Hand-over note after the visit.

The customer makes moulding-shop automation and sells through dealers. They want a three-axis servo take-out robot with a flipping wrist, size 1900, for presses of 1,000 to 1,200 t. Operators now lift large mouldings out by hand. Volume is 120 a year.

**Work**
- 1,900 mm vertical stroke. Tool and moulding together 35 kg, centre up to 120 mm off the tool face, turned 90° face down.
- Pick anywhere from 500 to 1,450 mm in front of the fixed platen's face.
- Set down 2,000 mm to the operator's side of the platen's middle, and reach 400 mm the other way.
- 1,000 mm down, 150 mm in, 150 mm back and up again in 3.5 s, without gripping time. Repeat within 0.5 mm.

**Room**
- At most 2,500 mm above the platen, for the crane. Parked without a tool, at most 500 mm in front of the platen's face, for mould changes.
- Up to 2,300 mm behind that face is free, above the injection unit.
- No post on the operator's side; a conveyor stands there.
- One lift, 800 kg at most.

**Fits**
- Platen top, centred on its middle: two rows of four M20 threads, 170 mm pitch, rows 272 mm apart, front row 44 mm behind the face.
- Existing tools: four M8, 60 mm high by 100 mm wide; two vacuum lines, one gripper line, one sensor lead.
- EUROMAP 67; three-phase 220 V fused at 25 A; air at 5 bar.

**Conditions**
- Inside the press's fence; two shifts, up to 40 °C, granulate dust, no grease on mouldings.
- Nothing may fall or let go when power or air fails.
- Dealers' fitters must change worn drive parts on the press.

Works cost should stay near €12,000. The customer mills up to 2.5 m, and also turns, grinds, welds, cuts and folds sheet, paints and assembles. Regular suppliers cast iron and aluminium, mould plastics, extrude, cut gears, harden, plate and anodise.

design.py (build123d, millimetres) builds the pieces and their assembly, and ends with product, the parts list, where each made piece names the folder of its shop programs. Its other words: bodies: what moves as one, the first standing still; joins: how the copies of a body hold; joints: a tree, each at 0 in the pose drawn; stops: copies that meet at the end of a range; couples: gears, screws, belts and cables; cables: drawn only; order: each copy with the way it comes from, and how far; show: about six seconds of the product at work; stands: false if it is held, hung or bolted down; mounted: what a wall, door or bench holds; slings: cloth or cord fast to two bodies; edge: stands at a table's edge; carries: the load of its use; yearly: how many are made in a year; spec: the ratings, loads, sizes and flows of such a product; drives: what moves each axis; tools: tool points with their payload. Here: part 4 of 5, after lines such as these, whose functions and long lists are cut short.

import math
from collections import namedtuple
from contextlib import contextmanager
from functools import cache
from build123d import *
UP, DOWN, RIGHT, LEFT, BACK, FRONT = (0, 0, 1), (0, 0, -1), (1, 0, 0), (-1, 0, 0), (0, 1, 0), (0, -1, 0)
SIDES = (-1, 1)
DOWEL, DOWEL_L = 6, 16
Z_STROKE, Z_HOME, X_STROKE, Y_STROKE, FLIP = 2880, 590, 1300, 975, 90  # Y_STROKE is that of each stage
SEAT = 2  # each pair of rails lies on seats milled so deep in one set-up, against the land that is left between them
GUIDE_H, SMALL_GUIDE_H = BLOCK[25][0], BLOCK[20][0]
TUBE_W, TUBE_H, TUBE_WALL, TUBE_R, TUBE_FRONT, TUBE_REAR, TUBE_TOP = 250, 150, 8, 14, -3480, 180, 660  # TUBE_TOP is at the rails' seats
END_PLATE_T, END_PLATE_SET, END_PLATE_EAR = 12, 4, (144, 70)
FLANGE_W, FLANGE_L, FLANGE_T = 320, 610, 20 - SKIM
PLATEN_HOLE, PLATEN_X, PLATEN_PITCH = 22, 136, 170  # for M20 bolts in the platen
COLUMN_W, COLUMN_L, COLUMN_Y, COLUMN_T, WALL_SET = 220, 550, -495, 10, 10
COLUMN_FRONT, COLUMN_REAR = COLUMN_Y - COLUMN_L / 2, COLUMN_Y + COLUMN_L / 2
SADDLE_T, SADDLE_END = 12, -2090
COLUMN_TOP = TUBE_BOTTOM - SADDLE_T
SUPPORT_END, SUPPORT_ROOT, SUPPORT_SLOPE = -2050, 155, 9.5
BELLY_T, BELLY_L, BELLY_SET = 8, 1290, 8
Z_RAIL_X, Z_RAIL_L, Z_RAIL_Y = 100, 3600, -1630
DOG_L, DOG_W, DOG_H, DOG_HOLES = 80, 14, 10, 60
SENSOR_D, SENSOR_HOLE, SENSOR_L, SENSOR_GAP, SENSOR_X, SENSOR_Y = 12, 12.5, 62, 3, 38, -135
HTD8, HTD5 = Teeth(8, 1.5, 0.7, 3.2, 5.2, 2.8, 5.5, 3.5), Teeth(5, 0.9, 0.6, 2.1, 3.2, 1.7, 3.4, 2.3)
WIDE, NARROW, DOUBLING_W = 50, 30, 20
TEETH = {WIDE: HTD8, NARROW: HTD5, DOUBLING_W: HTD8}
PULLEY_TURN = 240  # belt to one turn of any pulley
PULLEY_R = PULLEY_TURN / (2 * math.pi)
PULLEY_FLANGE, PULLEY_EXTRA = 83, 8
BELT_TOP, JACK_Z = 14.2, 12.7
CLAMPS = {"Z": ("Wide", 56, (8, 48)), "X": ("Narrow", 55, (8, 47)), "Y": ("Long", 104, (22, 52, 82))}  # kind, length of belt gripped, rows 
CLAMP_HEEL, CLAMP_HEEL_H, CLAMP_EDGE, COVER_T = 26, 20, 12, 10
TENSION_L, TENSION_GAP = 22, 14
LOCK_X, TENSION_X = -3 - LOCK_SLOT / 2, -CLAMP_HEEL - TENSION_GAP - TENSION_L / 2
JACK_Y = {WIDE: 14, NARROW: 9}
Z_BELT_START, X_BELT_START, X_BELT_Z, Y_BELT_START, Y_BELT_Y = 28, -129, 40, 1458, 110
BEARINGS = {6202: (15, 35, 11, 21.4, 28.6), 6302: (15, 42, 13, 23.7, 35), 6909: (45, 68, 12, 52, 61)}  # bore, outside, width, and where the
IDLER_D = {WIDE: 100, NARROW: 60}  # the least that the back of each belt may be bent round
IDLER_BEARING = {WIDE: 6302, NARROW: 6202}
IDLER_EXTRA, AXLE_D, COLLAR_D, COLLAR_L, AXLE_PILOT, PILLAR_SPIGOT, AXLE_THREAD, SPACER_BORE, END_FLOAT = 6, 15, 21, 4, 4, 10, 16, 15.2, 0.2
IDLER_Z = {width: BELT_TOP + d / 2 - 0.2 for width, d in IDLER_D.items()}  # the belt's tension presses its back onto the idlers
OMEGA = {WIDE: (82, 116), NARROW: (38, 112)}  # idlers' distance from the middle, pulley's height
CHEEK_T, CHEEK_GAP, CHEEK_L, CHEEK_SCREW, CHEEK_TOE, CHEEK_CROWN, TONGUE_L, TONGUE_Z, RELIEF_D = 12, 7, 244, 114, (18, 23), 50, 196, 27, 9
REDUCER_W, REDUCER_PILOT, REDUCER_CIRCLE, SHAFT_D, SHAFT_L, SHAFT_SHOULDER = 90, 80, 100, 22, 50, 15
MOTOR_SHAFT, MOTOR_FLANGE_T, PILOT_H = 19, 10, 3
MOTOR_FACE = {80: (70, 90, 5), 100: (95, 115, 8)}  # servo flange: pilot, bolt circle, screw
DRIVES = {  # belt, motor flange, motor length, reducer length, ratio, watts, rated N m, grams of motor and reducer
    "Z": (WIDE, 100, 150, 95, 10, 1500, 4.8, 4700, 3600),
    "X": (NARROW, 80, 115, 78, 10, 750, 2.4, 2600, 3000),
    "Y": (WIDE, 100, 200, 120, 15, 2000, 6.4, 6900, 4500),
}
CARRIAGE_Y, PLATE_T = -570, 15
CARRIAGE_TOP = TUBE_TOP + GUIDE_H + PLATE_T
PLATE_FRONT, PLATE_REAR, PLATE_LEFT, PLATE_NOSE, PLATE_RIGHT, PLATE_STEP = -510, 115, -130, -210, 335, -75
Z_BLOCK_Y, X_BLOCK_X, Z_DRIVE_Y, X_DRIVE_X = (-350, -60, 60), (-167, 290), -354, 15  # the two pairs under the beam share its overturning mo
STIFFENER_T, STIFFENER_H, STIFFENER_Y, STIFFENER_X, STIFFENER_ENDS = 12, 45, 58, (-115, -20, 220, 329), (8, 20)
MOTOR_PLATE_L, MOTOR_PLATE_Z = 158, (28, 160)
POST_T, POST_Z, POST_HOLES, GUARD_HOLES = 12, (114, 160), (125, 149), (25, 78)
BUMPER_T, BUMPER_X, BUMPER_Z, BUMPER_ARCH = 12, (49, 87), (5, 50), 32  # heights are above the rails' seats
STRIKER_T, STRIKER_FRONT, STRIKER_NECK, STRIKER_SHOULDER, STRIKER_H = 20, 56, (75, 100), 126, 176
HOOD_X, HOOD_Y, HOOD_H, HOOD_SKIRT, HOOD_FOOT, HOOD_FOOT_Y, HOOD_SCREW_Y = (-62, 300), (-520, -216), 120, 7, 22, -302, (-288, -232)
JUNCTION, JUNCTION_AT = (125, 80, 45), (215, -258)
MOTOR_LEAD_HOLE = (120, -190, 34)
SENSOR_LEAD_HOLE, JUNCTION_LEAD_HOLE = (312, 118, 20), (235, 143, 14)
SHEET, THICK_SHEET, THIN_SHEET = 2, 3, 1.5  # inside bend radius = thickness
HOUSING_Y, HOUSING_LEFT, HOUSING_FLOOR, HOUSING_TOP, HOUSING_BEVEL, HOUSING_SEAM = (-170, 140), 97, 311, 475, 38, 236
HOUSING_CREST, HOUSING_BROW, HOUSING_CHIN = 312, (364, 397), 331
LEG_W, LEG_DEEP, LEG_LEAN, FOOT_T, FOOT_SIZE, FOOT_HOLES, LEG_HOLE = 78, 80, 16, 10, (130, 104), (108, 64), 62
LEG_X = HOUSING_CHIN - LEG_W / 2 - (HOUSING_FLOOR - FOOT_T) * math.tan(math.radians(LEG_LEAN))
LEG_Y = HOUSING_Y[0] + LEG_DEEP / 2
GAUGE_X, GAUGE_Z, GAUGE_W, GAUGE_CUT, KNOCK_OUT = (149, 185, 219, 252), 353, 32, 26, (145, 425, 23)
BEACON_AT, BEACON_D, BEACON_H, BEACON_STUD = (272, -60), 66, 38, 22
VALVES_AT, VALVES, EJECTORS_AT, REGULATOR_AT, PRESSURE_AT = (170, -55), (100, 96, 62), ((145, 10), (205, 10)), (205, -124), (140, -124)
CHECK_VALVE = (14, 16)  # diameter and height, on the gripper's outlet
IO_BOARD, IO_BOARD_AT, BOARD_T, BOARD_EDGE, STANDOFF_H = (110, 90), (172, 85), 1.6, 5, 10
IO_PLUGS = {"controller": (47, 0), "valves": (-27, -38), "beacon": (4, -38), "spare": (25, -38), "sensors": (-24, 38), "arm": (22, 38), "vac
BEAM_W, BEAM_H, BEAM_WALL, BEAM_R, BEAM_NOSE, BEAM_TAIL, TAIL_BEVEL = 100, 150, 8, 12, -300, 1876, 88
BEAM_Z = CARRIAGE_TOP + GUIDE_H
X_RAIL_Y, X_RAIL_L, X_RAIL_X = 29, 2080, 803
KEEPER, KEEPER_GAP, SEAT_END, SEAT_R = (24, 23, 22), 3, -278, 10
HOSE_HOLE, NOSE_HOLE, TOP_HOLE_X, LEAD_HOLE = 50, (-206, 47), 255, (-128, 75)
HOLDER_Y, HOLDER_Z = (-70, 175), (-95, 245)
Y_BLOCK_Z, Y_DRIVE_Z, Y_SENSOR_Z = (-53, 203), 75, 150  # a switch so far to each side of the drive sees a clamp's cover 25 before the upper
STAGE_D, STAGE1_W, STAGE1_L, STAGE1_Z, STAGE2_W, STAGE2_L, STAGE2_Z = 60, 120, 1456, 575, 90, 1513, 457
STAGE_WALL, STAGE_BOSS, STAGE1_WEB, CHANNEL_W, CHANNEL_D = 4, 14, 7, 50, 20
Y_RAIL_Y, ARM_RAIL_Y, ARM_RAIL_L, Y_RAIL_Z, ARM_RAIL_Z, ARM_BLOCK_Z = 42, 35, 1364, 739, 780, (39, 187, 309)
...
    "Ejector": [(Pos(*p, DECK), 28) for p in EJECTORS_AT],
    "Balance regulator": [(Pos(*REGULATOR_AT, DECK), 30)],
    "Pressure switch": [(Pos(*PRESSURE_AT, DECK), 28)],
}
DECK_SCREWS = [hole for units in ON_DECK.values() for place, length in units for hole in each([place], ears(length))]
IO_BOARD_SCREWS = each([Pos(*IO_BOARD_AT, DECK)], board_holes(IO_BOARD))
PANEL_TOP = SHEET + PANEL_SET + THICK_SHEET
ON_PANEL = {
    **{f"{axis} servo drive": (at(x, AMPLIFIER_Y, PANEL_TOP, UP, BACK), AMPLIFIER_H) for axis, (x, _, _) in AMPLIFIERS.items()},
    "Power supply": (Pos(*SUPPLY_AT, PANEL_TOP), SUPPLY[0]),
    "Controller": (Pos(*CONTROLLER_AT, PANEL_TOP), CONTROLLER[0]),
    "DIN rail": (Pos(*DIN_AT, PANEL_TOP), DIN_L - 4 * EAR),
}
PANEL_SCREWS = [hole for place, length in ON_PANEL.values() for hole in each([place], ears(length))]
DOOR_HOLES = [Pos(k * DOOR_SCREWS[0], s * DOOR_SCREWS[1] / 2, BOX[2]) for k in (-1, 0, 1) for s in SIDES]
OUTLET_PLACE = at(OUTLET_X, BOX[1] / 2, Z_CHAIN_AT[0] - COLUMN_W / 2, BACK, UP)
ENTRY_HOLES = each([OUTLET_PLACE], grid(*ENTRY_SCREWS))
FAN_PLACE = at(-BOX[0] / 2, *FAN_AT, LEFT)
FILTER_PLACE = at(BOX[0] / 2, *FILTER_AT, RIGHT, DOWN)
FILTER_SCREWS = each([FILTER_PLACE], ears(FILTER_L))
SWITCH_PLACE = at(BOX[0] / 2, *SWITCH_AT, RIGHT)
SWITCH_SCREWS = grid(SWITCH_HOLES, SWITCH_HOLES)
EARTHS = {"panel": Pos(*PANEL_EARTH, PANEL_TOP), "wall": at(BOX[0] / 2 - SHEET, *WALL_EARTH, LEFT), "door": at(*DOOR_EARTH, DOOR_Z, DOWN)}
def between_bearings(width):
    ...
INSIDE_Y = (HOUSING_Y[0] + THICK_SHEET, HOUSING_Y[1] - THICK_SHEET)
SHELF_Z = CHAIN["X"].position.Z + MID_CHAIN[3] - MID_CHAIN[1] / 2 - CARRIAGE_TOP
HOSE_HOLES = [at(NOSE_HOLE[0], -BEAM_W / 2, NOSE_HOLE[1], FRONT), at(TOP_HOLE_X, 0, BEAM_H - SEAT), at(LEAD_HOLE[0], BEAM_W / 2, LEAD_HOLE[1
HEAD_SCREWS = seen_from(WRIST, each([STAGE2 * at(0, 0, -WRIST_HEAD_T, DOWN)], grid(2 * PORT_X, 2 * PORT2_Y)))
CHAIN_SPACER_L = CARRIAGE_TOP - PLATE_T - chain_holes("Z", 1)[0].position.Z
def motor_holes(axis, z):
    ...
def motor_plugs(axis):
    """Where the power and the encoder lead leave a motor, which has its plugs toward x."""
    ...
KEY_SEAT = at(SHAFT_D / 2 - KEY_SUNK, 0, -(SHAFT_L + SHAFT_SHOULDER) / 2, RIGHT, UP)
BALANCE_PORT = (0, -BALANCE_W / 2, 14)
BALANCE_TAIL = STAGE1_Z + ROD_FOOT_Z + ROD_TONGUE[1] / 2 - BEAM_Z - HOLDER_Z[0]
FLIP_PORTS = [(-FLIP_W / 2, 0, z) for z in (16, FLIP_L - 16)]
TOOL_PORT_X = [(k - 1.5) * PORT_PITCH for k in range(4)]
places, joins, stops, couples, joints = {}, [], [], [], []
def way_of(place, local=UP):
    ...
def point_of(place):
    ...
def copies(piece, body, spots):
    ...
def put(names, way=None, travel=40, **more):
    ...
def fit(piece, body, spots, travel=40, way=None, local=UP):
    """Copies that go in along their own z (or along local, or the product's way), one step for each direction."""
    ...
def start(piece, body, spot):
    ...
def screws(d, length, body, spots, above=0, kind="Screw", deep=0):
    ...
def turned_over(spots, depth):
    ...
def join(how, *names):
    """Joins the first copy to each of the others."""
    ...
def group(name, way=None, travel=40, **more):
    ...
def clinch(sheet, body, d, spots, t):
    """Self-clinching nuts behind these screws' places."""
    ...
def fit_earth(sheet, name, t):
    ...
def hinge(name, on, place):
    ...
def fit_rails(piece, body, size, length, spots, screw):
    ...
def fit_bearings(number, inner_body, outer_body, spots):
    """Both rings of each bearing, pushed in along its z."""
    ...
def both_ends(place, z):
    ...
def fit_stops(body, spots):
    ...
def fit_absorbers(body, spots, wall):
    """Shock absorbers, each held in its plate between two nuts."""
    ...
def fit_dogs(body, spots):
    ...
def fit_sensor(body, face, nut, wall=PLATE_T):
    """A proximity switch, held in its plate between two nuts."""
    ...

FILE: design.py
def fit_drive(axis, body):
    """Plate, reducer, pulley, idlers and motor of one belt drive, as it is built on the bench."""
    width, _, _, length, ratio, *_ = DRIVES[axis]
    (spread, height), frame, gap, kind = OMEGA[width], DRIVE[axis], width / 2 + CHEEK_GAP, "Wide" if width == WIDE else "Narrow"
    pulley_body, rotor_body, hub = f"{axis} pulley", f"{axis} rotor", frame * at(0, 0, height, BACK, UP)
    gear, near_cheek = hub * Pos(0, 0, gap + CHEEK_T), frame * at(0, gap, 0, BACK, LEFT)
    start("Drive cheek" if width == WIDE else "Motor plate", body, near_cheek)
    _, output, sun = put(copies(f"{axis} reducer", body, [gear]) + copies(f"{axis} reducer output", pulley_body, [gear]) + copies(f"{axis} reducer input", rotor_body, [gear]), way_of(gear), SHAFT_L + 5)
    screws(6, 16, body, turned_over(each([gear], ring(REDUCER_CIRCLE, 4, 0, 45)), CHEEK_T - 6.5))
    fit("Key", pulley_body, [gear * KEY_SEAT], 10)
    with group(pulley_body, way_of(hub, DOWN), 45):
        pulley = start(f"{kind} pulley", pulley_body, hub)
        bush, = fit("Taper bush", pulley_body, [hub * Pos(0, 0, (width + PULLEY_EXTRA) / 2)], 60, local=DOWN)
    join("press", bush, pulley)
    join("clamp", bush, output)
    idlers = []
    for k, s in enumerate(SIDES, 1):
        name, middle, end = f"{axis} idler {k}", frame * at(s * spread, 0, IDLER_Z[width], BACK), (width + IDLER_EXTRA) / 2
        with group(name, way_of(middle, DOWN), 15):
            idlers.append(start(f"{kind} idler", name, middle))
            upper, lower = both_ends(middle, between_bearings(width) / 2)
            pairs = fit_bearings(IDLER_BEARING[width], body, name, [lower])
            fit(f"{kind} sleeve", body, [middle * Pos(0, 0, -between_bearings(width) / 2)], 50)
            pairs += fit_bearings(IDLER_BEARING[width], body, name, [upper])
            fit(*(("Idler axle", body, [middle], 70) if width == WIDE else ("Idler pillar", body, [X_AXLES[k - 1]], 50)), local=DOWN)
            fit("Bearing spacer", body, [middle * Pos(0, 0, end)], 15)
        join("press", idlers[-1], *[outer for _, outer in pairs])
        screws(8, 20, body, [middle], gap + CHEEK_T)
        hinge(name, body, middle)
    if width == WIDE:
        far_cheek = frame * at(0, -gap, 0, FRONT, RIGHT)
        fit("Cheek tie", body, each([near_cheek], TIES), local=DOWN)
        screws(6, 25, body, each(each([near_cheek], TIES), TIE_SCREWS), CHEEK_T)
        fit("Drive cheek", body, [far_cheek], 15)
        screws(8, 20, body, [frame * at(s * spread, -gap - CHEEK_T, IDLER_Z[width], FRONT) for s in SIDES])
        screws(6, 25, body, each(each([far_cheek], TIES), TIE_SCREWS), CHEEK_T)
    motor = motor_place(axis)
    _, rotor = put(copies(f"{axis} motor", body, [motor]) + copies(f"{axis} rotor", rotor_body, [motor]), way_of(motor), 40)
    screws(MOTOR_FACE[DRIVES[axis][1]][2], 20, body, each([motor], motor_holes(axis, MOTOR_FLANGE_T)))
    join("clamp", sun, rotor)
    hinge(pulley_body, body, hub)
    hinge(rotor_body, body, motor)
    rolling = (IDLER_D[width] + TEETH[width].back) / 2
    per_mm = math.degrees(1 / rolling) * (-1 if axis == "Y" else 1)
    couples.extend({"follows": f"{axis} idler {k}", "drive": axis, "ratio": per_mm, "between": [idler, f"{axis} belt-1"], "friction": True} for k, idler in enumerate(idlers, 1))
    couples.append({"follows": pulley_body, "drive": f"{axis} idler 1", "ratio": -rolling / PULLEY_R, "between": [pulley, idlers[0]], "belt": f"{axis} belt loop-1", "crossed": True})
    couples.append({"follows": rotor_body, "drive": pulley_body, "ratio": ratio, "between": [sun, output], "unit": True})


def motor_place(axis):
    width, _, _, length, *_ = DRIVES[axis]
    return DRIVE[axis] * at(0, width / 2 + CHEEK_GAP + CHEEK_T + length, OMEGA[width][1], BACK, RIGHT if axis == "Z" else UP)


def fit_belt(axis, body, drive_body):
    width, ends = DRIVES[axis][0], clamp_ends(axis)
    kind = CLAMPS[axis][0]
    fit(f"{kind} clamp", body, ends, 10)
    # One open belt, drawn as its straight length and the loop that stays with the drive; under the loop there is really no belt
    put(copies(f"{axis} belt", body, [BELT[axis]]) + copies(f"{axis} belt loop", drive_body, [DRIVE[axis]]), in_place="threaded")
    covers = lifted(ends, BELT_TOP)
    if axis == "Y":  # the home switch's cover is turned round, so that its cut end lies at the belt's end
        covers[1] = covers[1] * at(CLAMPS[axis][1], 0, 0, UP, LEFT)
    join("clamp", f"{axis} belt-1", *fit(f"{kind} clamp cover", body, covers, 8))
    screws(5, 16, body, each(ends, cover_holes(axis, BELT_TOP + COVER_T - 5.2)), deep=GUIDE_H)
    fit("Wide tension block" if width == WIDE else "Narrow tension block", body, [ends[1] * Pos(TENSION_X, 0, 0)])
    screws(6, 30, body, belt_seats(axis)[4:], CLAMP_HEEL_H)
    screws(6, 50, body, [ends[1] * at(TENSION_X - TENSION_L / 2, s * JACK_Y[width], JACK_Z, LEFT) for s in SIDES], kind="Bolt")
    screws(6, 30, body, belt_seats(axis)[:4], CLAMP_HEEL_H)
    if width == WIDE:
        way = [(0, 0, 108)] if axis == "Z" else [(0, 0, 25), (0, 60, 0), (0, 0, 100)]  # the arm's guard comes in behind the carriage
        put(copies("Drive guard", drive_body, [DRIVE[axis]]), path=[way_of(DRIVE[axis], step) for step in way])
        screws(4, 8, drive_body, each([DRIVE[axis]], CROWN_SCREWS), kind="Button screw")


def fit_chain(axis, outer_body, inner_body):
    put(copies(f"{axis} cable chain", outer_body, [CHAIN[axis]]), in_place="threaded")
    for end, body in enumerate((outer_body, inner_body)):
        screws(5, 8, body, chain_holes(axis, end), 3, "Button screw", CHAINS[axis][0][1])


def fit_board(piece, body, place, size):
    fit("Standoff", body, each([place], board_holes(size)), 12)
    fit(piece, body, [place * Pos(0, 0, STANDOFF_H)], 150)
    screws(3, 6, body, each([place], board_holes(size, STANDOFF_H + BOARD_T)))


def fit_through(piece, body, place, wall, d):
    """A unit that sits in a hole and has a nut behind the wall."""
    fit(piece, body, [place], 50)
    fit(f"Lock nut M{d}", body, turned_over([place], wall), 12 if d != 22 or piece == "Beacon" else 45)


# Every screw and nut on a moving part is set with medium-strength thread lock
# Pedestal and tube: one weldment, MAG fillets
base = start("Base flange", "frame", Pos(0, COLUMN_Y, 0))
walls = fit("Pedestal wall", "frame", [at(0, y, FLANGE_T, FRONT) for y in (COLUMN_FRONT + WALL_SET + COLUMN_T, COLUMN_REAR - WALL_SET)], way=UP)
sides = fit("Mould side", "frame", [at(-COLUMN_W / 2, 0, 0, RIGHT)], way=LEFT) + fit("Nozzle side", "frame", [at(COLUMN_W / 2 - COLUMN_T, 0, 0, RIGHT)], way=RIGHT)
belly = fit("Belly plate", "frame", [Pos(0, COLUMN_FRONT + WALL_SET, SUPPORT_ROOT + BELLY_SET + BELLY_T) * Rot(-SUPPORT_SLOPE, 0, 0)], 400, UP)
ribs = [fit("Rib", "frame", [at(s * COLUMN_W / 2, COLUMN_Y + k * PLATEN_PITCH + s * COLUMN_T / 2, FLANGE_T, (0, -s, 0), (s, 0, 0)) for k in (-1, 0, 1)], way=(s, 0, 0)) for s in SIDES]
saddle, = fit("Saddle plate", "frame", [Pos(0, (COLUMN_REAR + SADDLE_END) / 2, COLUMN_TOP)])
tube, = fit("Traverse tube", "frame", [TUBE])
join("weld", base, *walls, *sides, *ribs[0], *ribs[1])
join("weld", saddle, *sides, tube)
join("weld", tube, *fit("End plate", "frame", [TUBE * at(0, TUBE_REAR + END_PLATE_T, 0, FRONT)], way=BACK))
for side, side_ribs in zip(sides, ribs):
    join("weld", side, *walls, *belly, *side_ribs)
fit_rails("Z rail", "frame", 25, Z_RAIL_L, Z_RAILS, 20)  # the first is clocked to a straight edge as it is screwed down, the second to the first
fit_dogs("frame", Z_DOGS)
with group("tray", RIGHT):
    clinch(start("Chain tray", "frame", Pos(TUBE_W / 2, 0, TRAY_Z)), "frame", 5, chain_holes("Z", 0), THICK_SHEET)
screws(6, 10, "frame", TRAY_HOLES, THICK_SHEET, "Button screw")

# Control box
with group("control box", RIGHT, 60):  # TIG-welded
    box = start("Control box", "frame", CABINET)
    clinch(box, "frame", 4, each([CABINET], DOOR_HOLES + ENTRY_HOLES), SHEET)
    fan_wall, socket_wall = fit("Fan wall", "frame", [CABINET], 10, FRONT) + fit("Socket wall", "frame", [CABINET], 10, BACK)
    join("weld", box, fan_wall, socket_wall)
    clinch(socket_wall, "frame", 4, each([CABINET], FILTER_SCREWS), SHEET)
fit("Panel spacer", "frame", each([CABINET], grid(*BOX_SCREWS, SHEET)), 230)
with group("panel", RIGHT, 230):
    panel = start("Mounting panel", "frame", CABINET)
    clinch(panel, "frame", 4, each([CABINET], PANEL_SCREWS), THICK_SHEET)
    fit_earth(panel, "panel", THICK_SHEET)
screws(8, 25, "frame", each([CABINET], grid(*BOX_SCREWS, PANEL_TOP)))
fit_earth(socket_wall, "wall", SHEET)
fit("Cable entry", "frame", [CABINET * OUTLET_PLACE], 10)
screws(4, 16, "frame", each([CABINET], ENTRY_HOLES), ENTRY[2], "Button screw")
fit("Fan", "frame", [CABINET * FAN_PLACE * Pos(0, 0, -SHEET)], 200, RIGHT)
fit("Fan filter", "frame", [CABINET * FAN_PLACE], 10)
screws(4, 20, "frame", each([CABINET * FAN_PLACE], grid(FAN_HOLES, FAN_HOLES)), FAN_FILTER_T)
for name, (y, z, d) in SOCKETS.items():
    fit_through(name, "frame", CABINET * at(BOX[0] / 2, y, z, RIGHT), SHEET, d)
fit("Filter regulator", "frame", [CABINET * FILTER_PLACE])
screws(4, 8, "frame", each([CABINET], FILTER_SCREWS), 3)
for name, (place, length) in ON_PANEL.items():
    fit(name, "frame", [CABINET * place], 230)
    screws(4, 6 if name == "DIN rail" else 8, "frame", each([CABINET * place], ears(length, 1 if name == "DIN rail" else 3)))
for name, (x, *_) in SWITCHGEAR.items():
    join("snap", *fit(name, "frame", [CABINET * ON_PANEL["DIN rail"][0] * Pos(x, 0, 0)], 230), "DIN rail-1")
fit_board("Brake board", "frame", CABINET * Pos(*BRAKE_BOARD_AT, PANEL_TOP), BRAKE_BOARD)
fit("Switch body", "frame", [CABINET * SWITCH_PLACE], 20, local=DOWN)
fit("Switch front", "frame", [CABINET * SWITCH_PLACE], 12)
screws(4, 16, "frame", each([CABINET * SWITCH_PLACE], SWITCH_SCREWS), SWITCH_PLATE[1], "Button screw")
join("glue", box, *fit("Door gasket", "frame", [CABINET], 10))
with group("door", RIGHT, 60):
    fit_earth(start("Box door", "frame", CABINET), "door", SHEET)
    join("glue", "Box door-1", *fit("Door filter", "frame", [CABINET], 20, local=DOWN))
    fit_through("Stop button", "frame", CABINET * Pos(*STOP_BUTTON_AT, DOOR_Z + SHEET), SHEET, 22)
screws(4, 8, "frame", each([CABINET], DOOR_HOLES), GASKET_GAP + SHEET, "Button screw")

# Carriage: its plate, stiffeners, striker and bumper are MAG-welded before the plate is milled
for k, travel, way in ((0, 2600, FRONT), (1, 900, BACK), (2, 780, BACK)):
    fit("Z block", "carriage", Z_BLOCKS[k::3], travel, way)
with group("carriage", UP, 80):
    plate = start("Carriage plate", "carriage", CARRIAGE)
    stiffeners = fit("Stiffener", "carriage", [CARRIAGE * at(0, y, 0, FRONT) for y in (-STIFFENER_Y, STIFFENER_Y + STIFFENER_T)], way=UP)
    striker, = fit("Striker", "carriage", [CARRIAGE], 60)
    join("weld", plate, *stiffeners, striker, *fit("Bumper", "carriage", [TUBE * at(0, CARRIAGE_Y + PLATE_FRONT, 0, FRONT)]))
    join("weld", striker, stiffeners[1])
    fit("Plate grommet", "carriage", [CARRIAGE * Pos(*MOTOR_LEAD_HOLE[:2])], 20)
    fit("X block", "carriage", X_BLOCKS, way=UP)
    screws(6, 22, "carriage", each(X_BLOCKS, block_holes(25)), PLATE_T)
    fit("Motor post", "carriage", POSTS)
    screws(6, 25, "carriage", turned_over(each(POSTS, POST_SCREWS), PLATE_T))
    front_absorbers = fit_absorbers("carriage", FRONT_ABSORBERS, BUMPER_T)
    for face in Z_SENSORS:
        fit_sensor("carriage", face, CHEEK_FOOT - DOG_H - SENSOR_GAP)
    for face in X_SENSORS:
        fit_sensor("carriage", face, STRIKER_NECK[1] - BEAM_W / 2 - DOG_H - SENSOR_GAP, STRIKER_NECK[1] - STRIKER_NECK[0])
    hangers = turned_over([CARRIAGE * Pos(*p) for p in CHAIN_ARM_SCREWS], PLATE_T)
    fit("Chain spacer", "carriage", hangers)
    fit("Chain arm", "carriage", [CARRIAGE * Pos(0, 0, -PLATE_T - CHAIN_SPACER_L)], way=DOWN)
    screws(6, 35, "carriage", hangers, CHAIN_SPACER_L + CHAIN_ARM_T)
screws(6, 22, "carriage", each(Z_BLOCKS, block_holes(25, True)), PLATE_T, deep=STIFFENER_H)
x_absorbers = fit_absorbers("carriage", X_ABSORBERS, STRIKER_T)
with group("Z drive", UP, 60):  # both drives lift off for service while the carriage stays on its blocks
    fit_drive("Z", "carriage")
screws(6, 35, "carriage", cheek_holes("Z"), CHEEK_TOE[1])
with group("X drive", UP, 130):
    fit_drive("X", "carriage")
screws(6, 22, "carriage", each(POSTS, POST_SCREWS), POST_H + CHEEK_T)
GUARD = CARRIAGE * at(X_DRIVE_X, -BEAM_W / 2 - POST_Z[1], 0, FRONT)
fit("Pulley guard", "carriage", [GUARD], 120, UP)
screws(4, 8, "carriage", [GUARD * Pos(s * (MOTOR_PLATE_L - POST_T) / 2, z, SHEET) for s in SIDES for z in GUARD_HOLES], kind="Button screw")
fit_belt("Z", "frame", "carriage")
stops.append({"joint": "Z", "at": Z_STROKE - Z_HOME, "between": [front_absorbers[0], fit_stops("frame", Z_STOPS)[0]]})
stops.append({"joint": "Z", "at": -Z_HOME, "between": [plate, fit_absorbers("frame", REAR_ABSORBERS, END_PLATE_T)[0]]})

# Crosswise beam, MAG-welded to the arm's holder, with the arm's drive
with group("beam", LEFT, 2200):
    beam = start("Crosswise beam", "beam", BEAM)
    holder, = fit("Holder plate", "beam", [BEAM], way=LEFT)
    join("weld", beam, holder, *fit("Tail cap", "beam", [BEAM * Pos(BEAM_TAIL, 0, 0)], 100, RIGHT))
    fit_rails("X rail", "beam", 25, X_RAIL_L, X_RAILS, 20)
    fit("Rail keeper", "beam", KEEPERS[0])
    screws(6, 30, "beam", KEEPERS[0], KEEPER[2])
    fit_dogs("beam", X_DOGS)
    fit("Beam grommet", "beam", each([BEAM], HOSE_HOLES), 12)
    fit("Y block", "beam", Y_BLOCKS, way=LEFT)
    screws(6, 22, "beam", each(Y_BLOCKS, block_holes(25)), PLATE_T)
    with group("Y drive", RIGHT, 60):
        fit_drive("Y", "beam")
    screws(6, 35, "beam", cheek_holes("Y"), CHEEK_TOE[1])
fit("Rail keeper", "beam", KEEPERS[1])
screws(6, 30, "beam", KEEPERS[1], KEEPER[2])
fit_belt("X", "beam", "carriage")
for name, absorber, end in zip(fit_stops("beam", X_STOPS), x_absorbers, (0, X_STROKE)):
    stops.append({"joint": "X", "at": end, "between": [name, absorber]})

# Telescopic arm and wrist
with group("arm", DOWN, 1500):
    start("First stage", "first stage", STAGE1)
    fit("Arm block", "first stage", ARM_BLOCKS, way=LEFT)
    screws(5, 12, "first stage", each(ARM_BLOCKS, block_holes(20)), STAGE1_WEB)
    fit_rails("Y rail", "first stage", 25, ARM_RAIL_L, Y_RAILS, 25)
    for k, fork in enumerate(FORKS, 1):
        name, middle = f"return pulley {k}", at(*(fork * Pos(0, 0, RETURN_Z)).position, BACK)
        fit("Pulley block", "first stage", [fork])
        screws(6, 25, "first stage", each([fork], FORK_SCREWS), FORK_BASE)
        with group(name, way_of(fork), 75):
            pulley = start("Return pulley", name, middle)
            rear, front = both_ends(middle, RETURN_RIB / 2)
            pairs = fit_bearings(6202, "first stage", name, [front])
            fit("Bearing spacer", "first stage", [middle * Pos(0, 0, -RETURN_RIB / 2)], 20)
            pairs += fit_bearings(6202, "first stage", name, [rear])
            fit("Fork spacer", "first stage", both_ends(middle, RETURN_RIB / 2 + BEARINGS[6202][2]), 10)
        fit("Return axle", "first stage", [middle * Pos(0, 0, -FORK_W / 2)], 60, FRONT)
        screws(5, 45, "first stage", each([fork], DRAW_SCREWS))
        fit("Axle washer", "first stage", [middle * Pos(0, 0, FORK_W / 2)], 20)
        fit("Nut M12", "first stage", [middle * Pos(0, 0, FORK_W / 2 + 2.5)], 20)
        join("press", pulley, *[outer for _, outer in pairs])
        hinge(name, "first stage", middle)
    arm_grip, = fit("Belt grip", "second stage", [ARM_GRIP], 110, FRONT)
    holder_grip, = fit("Anchor grip", "beam", [ANCHOR])
    put(copies("Doubling belt", "first stage", [STAGE1 * Pos(RETURN_X, 0, -RETURN_Z)]), in_place="threaded")  # laid over both pulleys with their axles slack
    with group("second stage", DOWN, 1450):
        start("Second stage", "second stage", STAGE2)
        fit_rails("Arm rail", "second stage", 20, ARM_RAIL_L, ARM_RAILS, 20)
        head, = fit("Wrist head", "second stage", [WRIST], way=DOWN)
        screws(6, 20, "second stage", each([WRIST], HEAD_SCREWS), -6.5)
        with group("wrist body", DOWN, 135):
            body = start("Wrist body", "second stage", WRIST)
            join("glue", body, *fit("Rack bush", "second stage", [WRIST * Pos(RACK_X, PINION_Y, 0)], 110, DOWN))  # with retaining compound: a press fit would close its thin wall on the rack
            join("press", body, *fit("Dowel", "second stage", [WRIST * Pos(*p, WRIST_Z[1] - DOWEL_L / 2) for p in WRIST_DOWELS], 20))
            fit("Grease nipple", "second stage", [WRIST * NIPPLE], 10)
            for spot, face, length, end, button in zip(each([WRIST], FLIP_STOPS), (WRIST_X[0], WRIST_Z[0]), (20, 25), (0, FLIP), ("Rest button-2", "Rest button-1")):
                fit("Nut M8", "second stage", [spot], 10)
                stops.append({"joint": "C", "at": end, "between": [button, *screws(8, length, "second stage", [spot], SWIVEL_L - REST_BUTTON[1] + face - 0.66 * 8, "Bolt")]})
        screws(6, 20, "second stage", [WRIST * Pos(*p, WRIST_Z[1]) for p in WRIST_SCREWS], WRIST_HEAD_T - 6.5, deep=6.5)
        with group("flip cylinder", UP, 150):
            put(copies("Flip cylinder", "second stage", [WRIST * FLIP_AT]) + copies("Flip piston", "rack", [WRIST * FLIP_AT]))
            fit("Rack", "rack", [WRIST * Pos(RACK_X, PINION_Y, RACK_TOP)], 20, DOWN)
        screws(8, 110, "second stage", each([WRIST * FLIP_AT], grid(FLIP_HOLES, FLIP_HOLES, FLIP_L - FLIP_SINK)), deep=FLIP_SINK)
        pivot, shoulder = WRIST * at(up=BACK), WRIST_L / 2 - BEARINGS[6909][2]
        shaft, = fit("Pinion shaft", "swivel", [pivot], 210)
        far, near = fit_bearings(6909, "swivel", "second stage", [pivot * Pos(0, 0, shoulder), pivot * at(0, 0, WRIST_FLOAT - shoulder, DOWN)])
        join("press", shaft, far[0])
        join("press", body, far[1], near[1])
        fit("Shim ring", "swivel", both_ends(pivot, WRIST_L / 2), 10)
        fit("Swivel cheek", "swivel", each([WRIST], SWIVELS), 10)
        screws(5, 20, "swivel", each(each([WRIST], SWIVELS), ring(SWIVEL_CIRCLE, 8, SWIVEL_T)))
        with group("tool plate", LEFT):
            join("press", start("Tool plate", "swivel", WRIST), *fit("Rest button", "swivel", each([WRIST], REST_BUTTONS), 12))
        screws(6, 16, "swivel", each(each([WRIST], SWIVELS), SWIVEL_SCREWS), TOOL_T - 6.5)
        fit("Tool ports", "second stage", [WRIST * PORTS_AT])
        screws(4, 25, "second stage", each([WRIST * PORTS_AT], PORTS_SCREWS), PORTS[2])
    back = HTD8.land + HTD8.back
    fit("Belt pad", "second stage", lifted([ARM_GRIP], back), 110, FRONT)
    screws(4, 20, "second stage", each([ARM_GRIP], GRIP_SCREWS[:4]), back + PAD_T + STAGE_WALL)
    screws(4, 16, "second stage", each([ARM_GRIP], GRIP_SCREWS[4:]), back + PAD_T)
    fit("Belt anchor", "beam", lifted([ANCHOR], back))
    screws(4, 16, "beam", each(each([ANCHOR], ANCHOR_HALVES), GRIP_SCREWS), back + ANCHOR_HEAD - 4.5, deep=4.5)
screws(6, 25, "beam", ANCHOR_SCREWS)
join("press", "First stage-1", *fit("Dowel", "first stage", lifted(each(BELT_ARMS, BELT_ARM_DOWELS), -DOWEL_L / 2), 20))
fit("Belt arm", "first stage", BELT_ARMS, way=BACK)
screws(6, 40, "first stage", each(BELT_ARMS, BELT_ARM_SCREWS), BELT_ARM_GRIP)
fit_belt("Y", "first stage", "beam")
for face in Y_SENSORS:
    fit_sensor("beam", face, BEAM_NOSE - face.position.X)
with group("stage stop", BACK):
    start("Stage stop", "first stage", STAGE_STOPS[0])
    catch = fit("Buffer", "first stage", [STAGE_STOPS[0] * STAGE_STOP_FACE], 15)
stops.append({"joint": "telescope", "at": Y_STROKE, "between": [*fit("Stage stop", "second stage", STAGE_STOPS[1:]), *catch]})
for spot, stage in zip(STAGE_STOPS, ("first stage", "second stage")):
    screws(6, 30, stage, each([spot], grid(*STAGE_STOP_SCREWS)), STAGE_STOP_GRIP, deep=STAGE_STOP[2] - STAGE_STOP_GRIP)
strips = [fit("Cylinder seat", "beam", [BEAM * Pos(0, 0, HOLDER_Z[0] - SEAT_T)], 120, FRONT)[0]]
screws(6, 20, "beam", turned_over(each([BEAM * Pos(0, 0, HOLDER_Z[0])], STRIP_SCREWS), SEAT_T))
BALANCE = BEAM * Pos(*BALANCE_AT, HOLDER_Z[0])
put(copies("Balance cylinder", "beam", [BALANCE]) + copies("Balance piston", "first stage", [BALANCE]), UP, 100)
screws(6, 22, "beam", turned_over(each([BALANCE], grid(BALANCE_HOLES, BALANCE_HOLES)), SEAT_T))
strips += fit("Cylinder stay", "beam", [BEAM * Pos(0, 0, HOLDER_Z[1])], 780)
screws(6, 16, "beam", each([BEAM * Pos(0, 0, HOLDER_Z[1] + STAY_T)], STRIP_SCREWS))
fit("Rod bracket", "first stage", [ROD_BRACKET], 60, DOWN)
screws(6, 22, "first stage", each([ROD_BRACKET], ROD_SCREWS), ROD_FOOT[2])
fit("Nut M10x1.25", "first stage", turned_over([BALANCE], ROD_TONGUE[1] - BALANCE_TAIL), 20)
for k, (spot, strip, end) in enumerate(zip(Y_STOPS, strips, (0, Y_STROKE)), 1):
    with group(f"arm stop {k}", RIGHT, 30):
        start("Arm stop", "first stage", spot)
        stops.append({"joint": "Y", "at": end, "between": [*fit("Buffer", "first stage", [spot * at(ARM_STOP[0] / 2, 0, ARM_STOP_BUFFER, RIGHT)], 15), strip]})
    screws(6, 25, "first stage", [spot * Pos(0, s * Y_RAIL_Y, ARM_STOP_BASE) for s in SIDES])
with group("lower bracket", FRONT):
    clinch(start("Lower chain bracket", "beam", BEAM), "beam", 5, chain_holes("Y", 1), THICK_SHEET)
screws(5, 10, "beam", each([BEAM], LOW_BRACKET_HOLES), THICK_SHEET, "Button screw")
with group("upper bracket", LEFT, 60):
    clinch(start("Upper chain bracket", "second stage", STAGE2), "second stage", 5, chain_holes("Y", 0), THICK_SHEET)
screws(5, 12, "second stage", each([STAGE2], TOP_BRACKET_HOLES), THICK_SHEET, "Button screw")

# Valve housing: TIG-welded sheet, then fitted out
with group("housing", UP, 330):
    foot = start("Housing foot", "carriage", CARRIAGE * FOOT)
    leg, = fit("Housing leg", "carriage", [CARRIAGE])
    front, = fit("Housing front", "carriage", [CARRIAGE * at(0, INSIDE_Y[0], 0, FRONT)])
    floor, = fit("Housing floor", "carriage", [CARRIAGE], way=BACK)
    rear, = fit("Housing back", "carriage", [CARRIAGE * at(0, HOUSING_Y[1], 0, FRONT)], way=BACK)
    shelf, = fit("Chain shelf", "carriage", [CARRIAGE * Pos(0, 0, SHELF_Z)], 100, RIGHT)
    roof, = fit("Housing roof", "carriage", [CARRIAGE], 120, RIGHT)
    join("weld", front, foot, leg, floor, shelf, roof)
    join("weld", rear, floor, shelf, roof)
    join("weld", leg, foot)
    clinch(floor, "carriage", 4, each([CARRIAGE], COVER_SCREWS + DECK_SCREWS), SHEET)
    clinch(floor, "carriage", 3, each([CARRIAGE], IO_BOARD_SCREWS), SHEET)
    clinch(rear, "carriage", 4, each([CARRIAGE], LIP_SCREWS), THICK_SHEET)
    clinch(shelf, "carriage", 5, chain_holes("X", 1), THICK_SHEET)
    fit("Deck grommet", "carriage", [CARRIAGE * Pos(HOUSING_CHIN - LEG_W / 2, LEG_Y, DECK)], 10)
    fit("Floor grommet", "carriage", [CARRIAGE * Pos(*SENSOR_LEAD_HOLE[:2], DECK)], 10, DOWN)
    fit("Leg grommet", "carriage", [CARRIAGE * at(JUNCTION_LEAD_HOLE[0], HOUSING_Y[0], JUNCTION_LEAD_HOLE[1], FRONT)], 10)
    for name, units in ON_DECK.items():
        fit(name, "carriage", [CARRIAGE * place for place, _ in units], 170)
    screws(4, 8, "carriage", each([CARRIAGE], DECK_SCREWS), 3)
    fit_board("IO board", "carriage", CARRIAGE * Pos(*IO_BOARD_AT, DECK), IO_BOARD)
    join("snap", front, *fit("Vacuum switch", "carriage", [CARRIAGE * at(x, HOUSING_Y[0], GAUGE_Z, FRONT) for x in GAUGE_X[:2]], 20))
    fit_through("Beacon", "carriage", CARRIAGE * Pos(*BEACON_AT, HOUSING_TOP), SHEET, 22)
screws(8, 25, "carriage", turned_over(each([CARRIAGE * FOOT], grid(*FOOT_HOLES)), PLATE_T))
fit("Foot grommet", "carriage", turned_over([CARRIAGE * FOOT], PLATE_T), 30)

# Chains and covers
fit_chain("Z", "frame", "carriage")
fit_chain("X", "beam", "carriage")
fit_chain("Y", "second stage", "beam")
fit("Housing cover", "carriage", [CARRIAGE], 170, LEFT)
screws(4, 8, "carriage", each([CARRIAGE], COVER_SCREWS + LIP_SCREWS), THIN_SHEET, "Button screw")
with group("hood", path=[[0, 0, 10], [0, -300, 0]]):
    clinch(start("Drive hood", "carriage", CARRIAGE), "carriage", 4, each([CARRIAGE], JUNCTION_SCREWS), SHEET)
screws(5, 10, "carriage", each([CARRIAGE], HOOD_SCREWS), SHEET, "Button screw")
fit("Junction box", "carriage", [CARRIAGE * Pos(*JUNCTION_AT, HOOD_H)])
screws(4, 10, "carriage", each([CARRIAGE], JUNCTION_SCREWS), 6)

joints[:0] = [
    {"name": "Z", "type": "slide", "on": "frame", "moves": "carriage", "at": point_of(Z_BLOCKS[0]), "axis": FRONT, "range": [-Z_HOME, Z_STROKE - Z_HOME]},
    {"name": "X", "type": "slide", "on": "carriage", "moves": "beam", "at": point_of(X_BLOCKS[0]), "axis": LEFT, "range": [0, X_STROKE]},
    {"name": "Y", "type": "slide", "on": "beam", "moves": "first stage", "at": point_of(Y_BLOCKS[0]), "axis": DOWN, "range": [0, Y_STROKE]},
    {"name": "telescope", "type": "slide", "on": "first stage", "moves": "second stage", "at": point_of(ARM_BLOCKS[1]), "axis": DOWN, "range": [0, Y_STROKE]},
    {"name": "C", "type": "hinge", "on": "second stage", "moves": "swivel", "at": PIVOT, "axis": FRONT, "range": [0, FLIP]},
    {"name": "rack", "type": "slide", "on": "second stage", "moves": "rack", "at": point_of(WRIST * FLIP_AT), "axis": UP, "range": [0, RACK_STROKE]},
]
PER_DEGREE = PULLEY_TURN / 360
couples += [  # the doubling belt rolls off the holder's grip and takes the second stage's grip with it
    {"follows": "return pulley 1", "drive": "Y", "ratio": -1 / PER_DEGREE, "between": [holder_grip, "Return pulley-1"], "belt": "Doubling belt-1"},
    {"follows": "return pulley 2", "drive": "return pulley 1", "ratio": 1, "between": ["Return pulley-2", "Return pulley-1"], "belt": "Doubling belt-1"},
    {"follows": "telescope", "drive": "return pulley 2", "ratio": -PER_DEGREE, "between": ["Return pulley-2", arm_grip], "belt": "Doubling belt-1"},
    {"follows": "rack", "drive": "C", "ratio": math.radians(PINION_R), "between": ["Rack-1", "Pinion shaft-1"]},
]


# ---------------------------------------------------------------- cables and hoses

CABLE, HOSE, VACUUM_HOSE, BALANCE_HOSE, EARTH = "black rubber", "#202024 plastic", "#e0b020 plastic", "#3f9c35 plastic", "#9ab82a plastic"
BEND = 3.2  # bend radius in diameters


def lead(d, finish, *stretches):
    """A cable along stretches of (body, corner, corner, ...); a corner's fourth number is its radius."""
    route = [(body, Vector(*tuple(p)[:3]), (*p, BEND * d)[3]) for body, *points in stretches for p in points]
    through = []

    def mark(body, point, way):
        if not through or (point - Vector(through[-1][1])).length > 1:
            through.append([body, [round(v, 1) for v in point], [round(v, 3) for v in way.normalized()]])

    mark(route[0][0], route[0][1], route[1][1] - route[0][1])
    for (_, a, _), (body, b, r), (_, c, _) in zip(route, route[1:], route[2:]):
        reach = r * math.tan(math.radians((b - a).get_angle(c - b)) / 2)
        mark(body, b + (a - b).normalized() * reach, b - a)
        mark(body, b + (c - b).normalized() * reach, c - b)
    mark(route[-1][0], route[-1][1], route[-1][1] - route[-2][1])
    return {"d": d, "finish": finish, "through": through}


def on(frame, *points):
    return [(frame * Pos(*p)).position for p in points]


def through_chain(axis, side, layer, bodies_along):
    """The stretches of a lane from the chain's outer tongue to its inner one."""
    (_, _, _, r), (lower, upper) = CHAINS[axis]
    r += layer
    points = on(CHAIN[axis], (-lower - CHAIN_END, side, -r), (r, side, -r), (r, side, r), (20 - upper, side, r))
    return [(body, (*p, r) if k in (1, 2) else p) for k, (body, p) in enumerate(zip(bodies_along, points))]


def backward(stretches):
    return [(body, *points[::-1]) for body, *points in stretches[::-1]]


def into_motor(axis, k, reach):
    plug = motor_plugs(axis)[k]
    return on(motor_place(axis), plug + Vector(reach, 0, 0), plug)


def io_plug(name, side=0, rise=62):
    """Down onto a connector of the IO board."""
    x, y = IO_BOARD_AT[0] + IO_PLUGS[name][0] + side, IO_BOARD_AT[1] + IO_PLUGS[name][1]
    return on(CARRIAGE, (x, y, DECK + STANDOFF_H + BOARD_T + rise), (x, y, DECK + STANDOFF_H + BOARD_T))


# From the control box along the tray and through the traverse chain
TRAY_LINE, UNDER_PLATE, UNDER_LEG, LOFT = TRAY_Z + 8, -PLATE_T - 7, -PLATE_T - 25, 100
MOTOR_LEADS = ("power", "encoder")


def traverse(name):
    lane = Z_LANES[name][0]
    tray = [(Z_CHAIN_AT[0] + lane, y, TRAY_LINE) for y in (TRAY_Y[1] - 140, Z_CHAIN_AT[1] + Z_CHAIN_RUNS[0] + 160)]
    return [("frame", *tray), *through_chain("Z", lane, 0, ("frame", "frame", "frame", "carriage"))]


def out_of_box(start, name, loft=LOFT):
    """Up through its own seal in the cable entry, and on through the chain."""
    x, out = OUTLET_X + ENTRY_ROWS[name], OUTLET_PLACE.position.Z + Z_LANES[name][0]
    return [("frame", *on(CABINET, *start, (start[-1][0], loft, start[-1][2]), (x, loft, out), (x, BOX[1] / 2 + 55, out))), *traverse(name)]


def from_drive(axis, k):
    x, width, _ = AMPLIFIERS[axis]
    plug = (x + (width / 4 - 3) * (1, -1)[k], AMPLIFIER_Y + (65, -5)[k], PANEL_TOP + AMPLIFIER_H + 7)
    return out_of_box([plug], f"{axis} {MOTOR_LEADS[k]}", LOFT + 12 * k)


def motor_lead(axis, k, *stretches):
    return lead(Z_LANES[f"{axis} {MOTOR_LEADS[k]}"][1], CABLE, *from_drive(axis, k), *stretches)


def lane_x(name):
    return Z_CHAIN_AT[0] + Z_LANES[name][0]


def leg_way(dx, dy):
    """Up through the housing's leg."""
    return on(CARRIAGE, (LEG_X + dx, LEG_Y + dy, UNDER_LEG), (LEG_X + dx + 2, LEG_Y + dy, 35), (HOUSING_CHIN - LEG_W / 2 + dx, LEG_Y + dy, HOUSING_FLOOR - 8))


def up_the_leg(name, dx, dy):
    """Under the carriage plate to the leg."""
    y = LEG_Y + dy
    return on(CARRIAGE, (lane_x(name), PLATE_FRONT - 12, UNDER_PLATE), (LEG_X + dx, y - 150, UNDER_PLATE), (LEG_X + dx, y - 70, UNDER_LEG)) + leg_way(dx, dy)


def to_z_motor(k):
    return ("carriage", *on(CARRIAGE, (lane_x(f"Z {MOTOR_LEADS[k]}"), PLATE_FRONT + 5, 11)), *into_motor("Z", k, 34))


def to_x_motor(k):
    (x, y, _), dx = MOTOR_LEAD_HOLE, 9 * k - 4.5
    out, plug = into_motor("X", k, 32 + 10 * k)
    below = on(CARRIAGE, (lane_x(f"X {MOTOR_LEADS[k]}"), PLATE_FRONT - 12, UNDER_PLATE), (x + 30 + dx, y - 110, UNDER_PLATE), (x + dx, y - 50, UNDER_PLATE), (x + dx, y, UNDER_PLATE), (x + dx, y, HOOD_H + 25))
    return ("carriage", *below, (out.X, out.Y, CARRIAGE_TOP + HOOD_H + 60), out, plug)


# From the housing through the crosswise chain and along the inside of the beam
X_LANES = {"vacuum 1": (-23, 6), "vacuum 2": (-13, 6), "power": (0, 6), "balance": (12, 6), "encoder": (22, 6),  # a shelf parts the two layers, and dividers the motor's leads from the hoses
           "home": (-24, -6), "flip 1": (-17, -6), "flip 2": (-9, -6), "gripper": (-1, -6), "tool": (7, -6), "reeds": (14, -6), "limit": (21, -6)}
CHAIN_LINE = SHELF_Z + MID_CHAIN[1] / 2


def crosswise(name, start, turn_x=HOUSING_CREST - 20):
    """Up from start in the housing, through the chain, and down into the beam."""
    side, layer = X_LANES[name]
    top, x = CHAIN_LINE + layer, TOP_HOLE_X - 3 + layer
    housing = on(CARRIAGE, (start[0], start[1], top), (turn_x, side, top))
    beam = on(BEAM, (x, side * 0.7, BEAM_H - SEAT + MID_CHAIN[1] / 2 - layer), (x, side * 0.7, NOSE_HOLE[1] - layer))
    return [("carriage", *housing), *backward(through_chain("X", side, layer, ("beam", "beam", "beam", "carriage"))), ("beam", *beam)]


def out_of_beam(name, hole, way):
    """Through a hole in the beam's front (-1) or back (1)."""
    side, layer = X_LANES[name]
    x, z = hole[0] - way * side * 0.6, hole[1] - layer
    return on(BEAM, (x, side * 0.7 - way * 5, z), (x, way * (BEAM_W / 2 + 52), z))


def to_y_motor(k, dx):
    name, x = MOTOR_LEADS[k], HOUSING_CHIN - LEG_W / 2 + dx
    inside, _ = out_of_beam(name, LEAD_HOLE, 1)
    return [("carriage", *up_the_leg(f"Y {name}", dx, -10)), *crosswise(name, (x, LEG_Y - 10), x), ("beam", inside, *into_motor("Y", k, inside.X - into_motor("Y", k, 0)[1].X))]


def y_sensor_lead(name, face, side):
    """Out of the beam's back, and over or under the drive's guard."""
    inside, out = out_of_beam(name, LEAD_HOLE, 1)
    tail, s = on(face, (0, 0, SENSOR_L))[0], math.copysign(1, face.position.Z - BEAM_Z - Y_DRIVE_Z)
    past = on(BEAM, (-170, 135, Y_DRIVE_Z + s * 90), (-225, 135, Y_DRIVE_Z + s * Y_SENSOR_Z), (-245, Y_BELT_Y, Y_DRIVE_Z + s * Y_SENSOR_Z))
    return lead(5, CABLE, from_top(*io_at("arm", side))[0], *crosswise(name, io_at("arm", side)), ("beam", inside, out, *past, tail))


# Through the arm's chain and down the inside of the second stage
Y_LANES = {"vacuum 1": (-13, 6), "vacuum 2": (-3, 6), "reeds": (10, 6), "flip 1": (-13, -6), "flip 2": (-5, -6), "gripper": (4, -6), "tool": (13, -6)}
ARM_LANES = {"vacuum 1": (-7, -12), "vacuum 2": (7, -12), "gripper": (-7, 0), "tool": (7, 0), "flip 1": (-7, 12), "flip 2": (7, 12), "reeds": (0, 22)}


def down_the_arm(name, start):
    side, layer = Y_LANES[name]
    (x, y), front = ARM_LANES[name], Y_CHAIN_AT[1] - CARRIAGE_Y - side
    nose = out_of_beam(name, NOSE_HOLE, -1) + on(BEAM, (Y_CHAIN_AT[0] + SMALL_CHAIN[3] + layer, front, LOW_BRACKET_Z[0] + 12))
    top = on(STAGE2, (x, front, SLOT_Z[1] + 50 + y), (x, y, SLOT_Z[1] - 16 + y))
    return [*crosswise(name, start), ("beam", *nose), *backward(through_chain("Y", side, layer, ("second stage", "second stage", "second stage", "beam"))), ("second stage", *top)]


def to_tool_port(name, k):
    x, y = ARM_LANES[name]
    port = on(WRIST * PORTS_AT, *[(TOOL_PORT_X[k], PORTS[1] / 2 + rise, PORTS[2] / 2 + 1) for rise in (34, 8)])
    return ("second stage", *on(STAGE2, (x, y, SLOT_Z[0] + 75 + y), (x, -STAGE2_W / 2 - 15, SLOT_Z[0] + 5 + y)), *port)


def out_of_side(name, dy, dz):
    x, y = ARM_LANES[name]
    return on(STAGE2, (x, y, SIDE_HOLE[0] + 70), (0, dy, SIDE_HOLE[0] + dz), (-STAGE_D / 2 - 21, dy, SIDE_HOLE[0] + dz))


def from_top(x, y, z):
    """The first stretch of a hose that rises from a unit in the housing, and where it rises."""
    return ("carriage", *on(CARRIAGE, (x, y, DECK + z))), (x, y)


def arm_line(d, finish, name, x, y, z, end):
    first, start = from_top(x, y, z)
    return lead(d, finish, first, *down_the_arm(name, start), end)


def io_at(name, side=0):
    return IO_BOARD_AT[0] + IO_PLUGS[name][0] + side, IO_BOARD_AT[1] + IO_PLUGS[name][1], STANDOFF_H + BOARD_T


def x_sensor_lead(k, face):
    """Up behind the beam and through the housing's floor."""
    x, y, z = SENSOR_LEAD_HOLE[0], SENSOR_LEAD_HOLE[1] + 5 * k - 2.5, face.position.Z - CARRIAGE_TOP
    rise = on(CARRIAGE, (x - 30, y, z), (x, y, HOUSING_FLOOR - 25), (x, y, DECK + 45 + 5 * k))
    return lead(4, CABLE, ("carriage", *on(face, (0, 0, SENSOR_L), (0, 0, SENSOR_L + 20)), *rise, *io_plug("sensors", 3 + 6 * k, 34 + 5 * k)))


def z_sensor_lead(k, face):
    """Under the crosswise drive, down through the carriage plate and up the housing's leg."""
    (x, y, _), dy, level = MOTOR_LEAD_HOLE, 20 * k - 10, 38 + 5 * k
    hole = x - 3 + 6 * k, y + 9
    over = on(CARRIAGE, (face.position.X, SENSOR_Y, level), (hole[0] - 10, SENSOR_Y - 14 + 8 * k, level), (*hole, level), (*hole, UNDER_LEG + 8))
    deck = on(CARRIAGE, (HOUSING_CHIN - LEG_W / 2 - 20, LEG_Y + dy, DECK + 92 + 5 * k))
    return lead(4, CABLE, ("carriage", *on(face, (0, 0, SENSOR_L)), *over, *leg_way(-20, dy), *deck, *io_plug("sensors", 6 * k - 9, 80 + 5 * k)))

def spare_coil():
    (x, y), top = JUNCTION_AT, HOOD_H + 5
    points = [(x - JUNCTION[0] / 2, y, top + 18), (-8, y - 15, top + 24, 60)]
    for turn, hang in enumerate((0, 0, 9, 18, 27, 36, 70, 98)):
        left, right, rear, front = 12 * (turn % 3) - 18, 279 - 10 * (turn % 4), y - 50 - 10 * (turn % 4), HOOD_Y[0] - 7 - 9 * (turn % 2)
        level = top + 9 * (turn // 4)
        if hang > 50:
            points += [(left + 15, front, level + 4, 30), (left + 70, front - 9, top - hang, 70), (right - 85, front - 9, top - hang, 70), (right - 35, front, level + 4, 30)]
        else:
            points += [(left, front, level + 8, 50), (right - 110, front - 3, top - hang, 70), (right, front, level + 4, 40)] if hang else [(left, front + 22, level + 9, 70), (right, front + 22, level, 70)]
        points += [(right, rear, level + 4, 70), (left, rear, level + 14, 70)]
    return lead(9, CABLE, ("carriage", *[(*on(CARRIAGE, p[:3])[0], *p[3:]) for p in points]))


def wire(d, a, b, level, finish=CABLE):
    """A wire in the control box, from the front of one unit to the front of another."""
    return lead(d, finish, ("frame", *on(CABINET, a, (a[0], a[1], level), (b[0], b[1], level), b)))


def din(name, y=0, side=0):
    x, _, _, depth = SWITCHGEAR[name]
    return DIN_AT[0] + x + side, DIN_AT[1] + y, PANEL_TOP + depth


def to_drive(d, a, axis, level):
    x = AMPLIFIERS[axis][0]
    top = AMPLIFIER_Y + AMPLIFIER_H / 2
    round_corner = [(a[0], top + 26, level)] if a[1] < top else []
    return lead(d, CABLE, ("frame", *on(CABINET, a, (a[0], a[1], level), *round_corner, (x, top + 26, level), (x, top, level))))


def supply_post(k):
    return SUPPLY_AT[0] + SUPPLY[0] / 2 - 7, SUPPLY_AT[1] + 10 * k, PANEL_TOP + 16


def controller_plug(k, side=0):
    return CONTROLLER_AT[0] + 36 * k - 54 + side, CONTROLLER_AT[1] + 22, PANEL_TOP + CONTROLLER[2] + 8


def brake_plug(name):
    return BRAKE_BOARD_AT[0] + BRAKE_PLUGS[name][0], BRAKE_BOARD_AT[1] + BRAKE_PLUGS[name][1], PANEL_TOP + STANDOFF_H + BOARD_T


def to_socket(d, name, k):
    (y, z, _), plug = SOCKETS[name], controller_plug(k, 8)
    return lead(d, CABLE, ("frame", *on(CABINET, plug, (*plug[:2], z), (BOX[0] / 2 - 70, y, z), (BOX[0] / 2 - 12, y, z))))


def to_switch(a, side):
    y, z = SWITCH_AT[0] - SWITCH_BODY[0] / 2, SWITCH_AT[1] + side * SWITCH_BODY[0] / 4
    return lead(8, CABLE, ("frame", *on(CABINET, a, (*a[:2], z), (BOX[0] / 2 - 36, y - 36, z), (BOX[0] / 2 - 36, y, z))))


def to_earth(name, side, *way):
    post = din("Terminal block", 14, side)
    return lead(4, EARTH, ("frame", *on(CABINET, post, (*post[:2], way[0][2]), *way), *on(CABINET * EARTHS[name], (0, -34, 3.7), (0, -18, 3.7))))


VALVE_X = [VALVES_AT[0] + 19 * k for k in range(-2, 3)]
GLAND_Y, GLAND_Z, _ = SOCKETS["Mains gland"]
FLIP_PLACE = WRIST * FLIP_AT

# Rails
#   3 x 220 V, 15 A at 4250 W: mains gland, terminal block, main switch 32 A, breaker C 20, contactor 25 A, the three servo drives; all in 2.5 mm2
#   220 V, 1 A: from the breaker through the control breaker C 6 to the power supply
#   24 V, 6.5 A from the power supply: controller 0.7 A, IO board with valves, sensors and beacon 0.7 A, brake 1 A, contactor and safety relay 0.4 A, fan 0.2 A
#   earth: terminal block to a stud each on panel, box and door; the panel's screws bond the pedestal, a core in each motor cable the carriage and the beam
#   air, 5 bar: lockable shut-off and dump valve, filter regulator, hose 10, valve island; its manifold feeds the balance regulator and the pressure switch
#     three detented valves with two coils work the ejectors and the gripper and stay as they are without power; a 5/3 valve works the flip; one place is blanked
#     without air, the pilot check valves on the flip cylinder hold the wrist, the one on the gripper's outlet its air, and the ejectors' non-return valves the vacuum
#     the gripper valve's other outlet opens its check valve; when the pressure switch drops out, the controller stops the robot and sounds the beacon
# Loads
#   Z motor: Z servo drive (10 A, 30 A peak), power 4 x 1.5 (9 mm) and encoder (7 mm) through the traverse chain
#   X motor: X servo drive (5.5 A, 16.5 A peak), power 4 x 1 (8 mm) and encoder through the traverse chain and the carriage plate
#   Y motor and brake: Y servo drive (12 A, 36 A peak) and the brake board's relay, power 4 x 2.5 + 2 x 0.75 (11 mm) and encoder through both chains and the beam
#   stop button: both channels of the safety relay, in series with the stops of pendant and press; stop category 1
#     at once, it tells the controller to brake all axes, and cuts the supply of its valve outputs, so that the flip stops where it is
#     after 0.5 s it cuts both safe-torque-off inputs of each drive, the contactor's coil and the brake board; the drives then short their motors
#     the contactor's mirror contact lies in the relay's reset loop
#   eight valve coils, beacon, spare lead: outputs of the IO board, which the 9 mm signal cable joins to the controller
#   home and limit of Z, X and Y, two vacuum switches, pressure switch, two reed switches, tool socket: inputs of the IO board
#   fan: the power supply; pendant and press (EUROMAP 67): sockets wired to the controller
# Each chain's end brackets grip its lines; the spiral wrap round the hoses where they leave the beam and the arm is left off
cables = [
    *[motor_lead("Z", k, to_z_motor(k)) for k in range(2)],
    *[motor_lead("X", k, to_x_motor(k)) for k in range(2)],
    *[motor_lead("Y", k, *to_y_motor(k, dx)) for k, dx in enumerate((8, -8))],
    lead(Z_LANES["signal"][1], CABLE, *out_of_box([controller_plug(0), (*controller_plug(0)[:2], 105)], "signal", LOFT + 24),
         ("carriage", *up_the_leg("signal", 8, 10), *on(CARRIAGE, (HOUSING_CHIN - LEG_W / 2 + 8, LEG_Y + 10, DECK + 60)), *io_plug("controller", 0, 48))),
    lead(Z_LANES["air"][1], HOSE, ("frame", *on(CABINET * FILTER_PLACE, (FILTER_L / 2, 0, 30), (79, 0, 30), (79, TRAY_LINE - BOX_Z - FILTER_AT[0], 30))), *traverse("air"),
         ("carriage", *up_the_leg("air", -8, 10), *on(CARRIAGE, (HOUSING_CHIN - LEG_W / 2 - 8, LEG_Y + 10, DECK + 45), (VALVE_X[4] + 9, LEG_Y + 24, DECK + 45)))),
    *[arm_line(8, VACUUM_HOSE, f"vacuum {k + 1}", *EJECTORS_AT[k], 60, to_tool_port(f"vacuum {k + 1}", k + 1)) for k in range(2)],
    arm_line(6, HOSE, "gripper", VALVE_X[2], VALVES_AT[1], VALVES[2] + CHECK_VALVE[1], to_tool_port("gripper", 0)),
    arm_line(6, CABLE, "tool", *io_at("arm", 10), to_tool_port("tool", 3)),
    *[arm_line(6, HOSE, f"flip {k + 1}", VALVE_X[3], VALVES_AT[1] + 24 * k - 12, VALVES[2],
               ("second stage", *out_of_side(f"flip {k + 1}", 8 * k - 4, 8 * k - 5), *on(FLIP_PLACE * Pos(*port), (-18, -40, 0), (-18, -7, 0)))) for k, port in enumerate(FLIP_PORTS)],
    arm_line(4, CABLE, "reeds", *io_at("arm"), ("second stage", *out_of_side("reeds", -4, 4), *on(FLIP_PLACE, (-FLIP_W / 2 - 14, -50, FLIP_L - 30), (-FLIP_W / 2 - 14, FLIP_W / 2 + 3, FLIP_L - 30), (7, FLIP_W / 2 + 3, FLIP_L - 30)))),
    lead(3, CABLE, ("second stage", *on(FLIP_PLACE, (-10, FLIP_W / 2 + 2, 42), (-10, FLIP_W / 2 + 2, FLIP_L - 36), (7, FLIP_W / 2 + 2, FLIP_L - 36)))),
    lead(8, BALANCE_HOSE, from_top(*REGULATOR_AT, 58)[0], *crosswise("balance", REGULATOR_AT),
         ("beam", *out_of_beam("balance", NOSE_HOLE, -1), *on(BALANCE * Pos(*BALANCE_PORT), (70, -16, 38), (7, -12, 0)))),
    *[y_sensor_lead(name, face, side) for name, face, side in zip(("limit", "home"), Y_SENSORS, (-11, -5))],
    *[z_sensor_lead(k, face) for k, face in enumerate(Z_SENSORS)],
    *[x_sensor_lead(k, face) for k, face in enumerate(X_SENSORS)],
    lead(4, CABLE, ("carriage", *on(CARRIAGE, (*PRESSURE_AT, DECK + 30), (*PRESSURE_AT, DECK + 70)), *io_plug("vacuum", 0, 58))),
    lead(4, CABLE, ("carriage", *on(CARRIAGE, (*BEACON_AT, HOUSING_TOP - 14), (*BEACON_AT, DECK + 95)), *io_plug("beacon", 0, 75))),
    lead(6, CABLE, ("carriage", *on(CARRIAGE, (VALVE_X[0], VALVES_AT[1] + 30, DECK + VALVES[2]), (VALVE_X[0], VALVES_AT[1] + 30, DECK + 90)), *io_plug("valves", 0, 78))),
    *[lead(4, CABLE, ("carriage", *on(CARRIAGE, (x - 6, HOUSING_Y[0] + 9, GAUGE_Z), (x - 6, HOUSING_Y[0] + 26, GAUGE_Z), (x - 6, HOUSING_Y[0] + 26, DECK + 76 + 5 * k)), *io_plug("vacuum", 0, 64 + 5 * k))) for k, x in enumerate(GAUGE_X[:2])],
    *[lead(4, VACUUM_HOSE, ("carriage", *on(CARRIAGE, (x, HOUSING_Y[0] + 9, GAUGE_Z + 6), (x, HOUSING_Y[0] + 26, GAUGE_Z + 6), (x, HOUSING_Y[0] + 26, DECK + 78), (ex + 11, ey, DECK + 78), (ex + 11, ey, DECK + 30)))) for x, (ex, ey) in zip(GAUGE_X, EJECTORS_AT)],
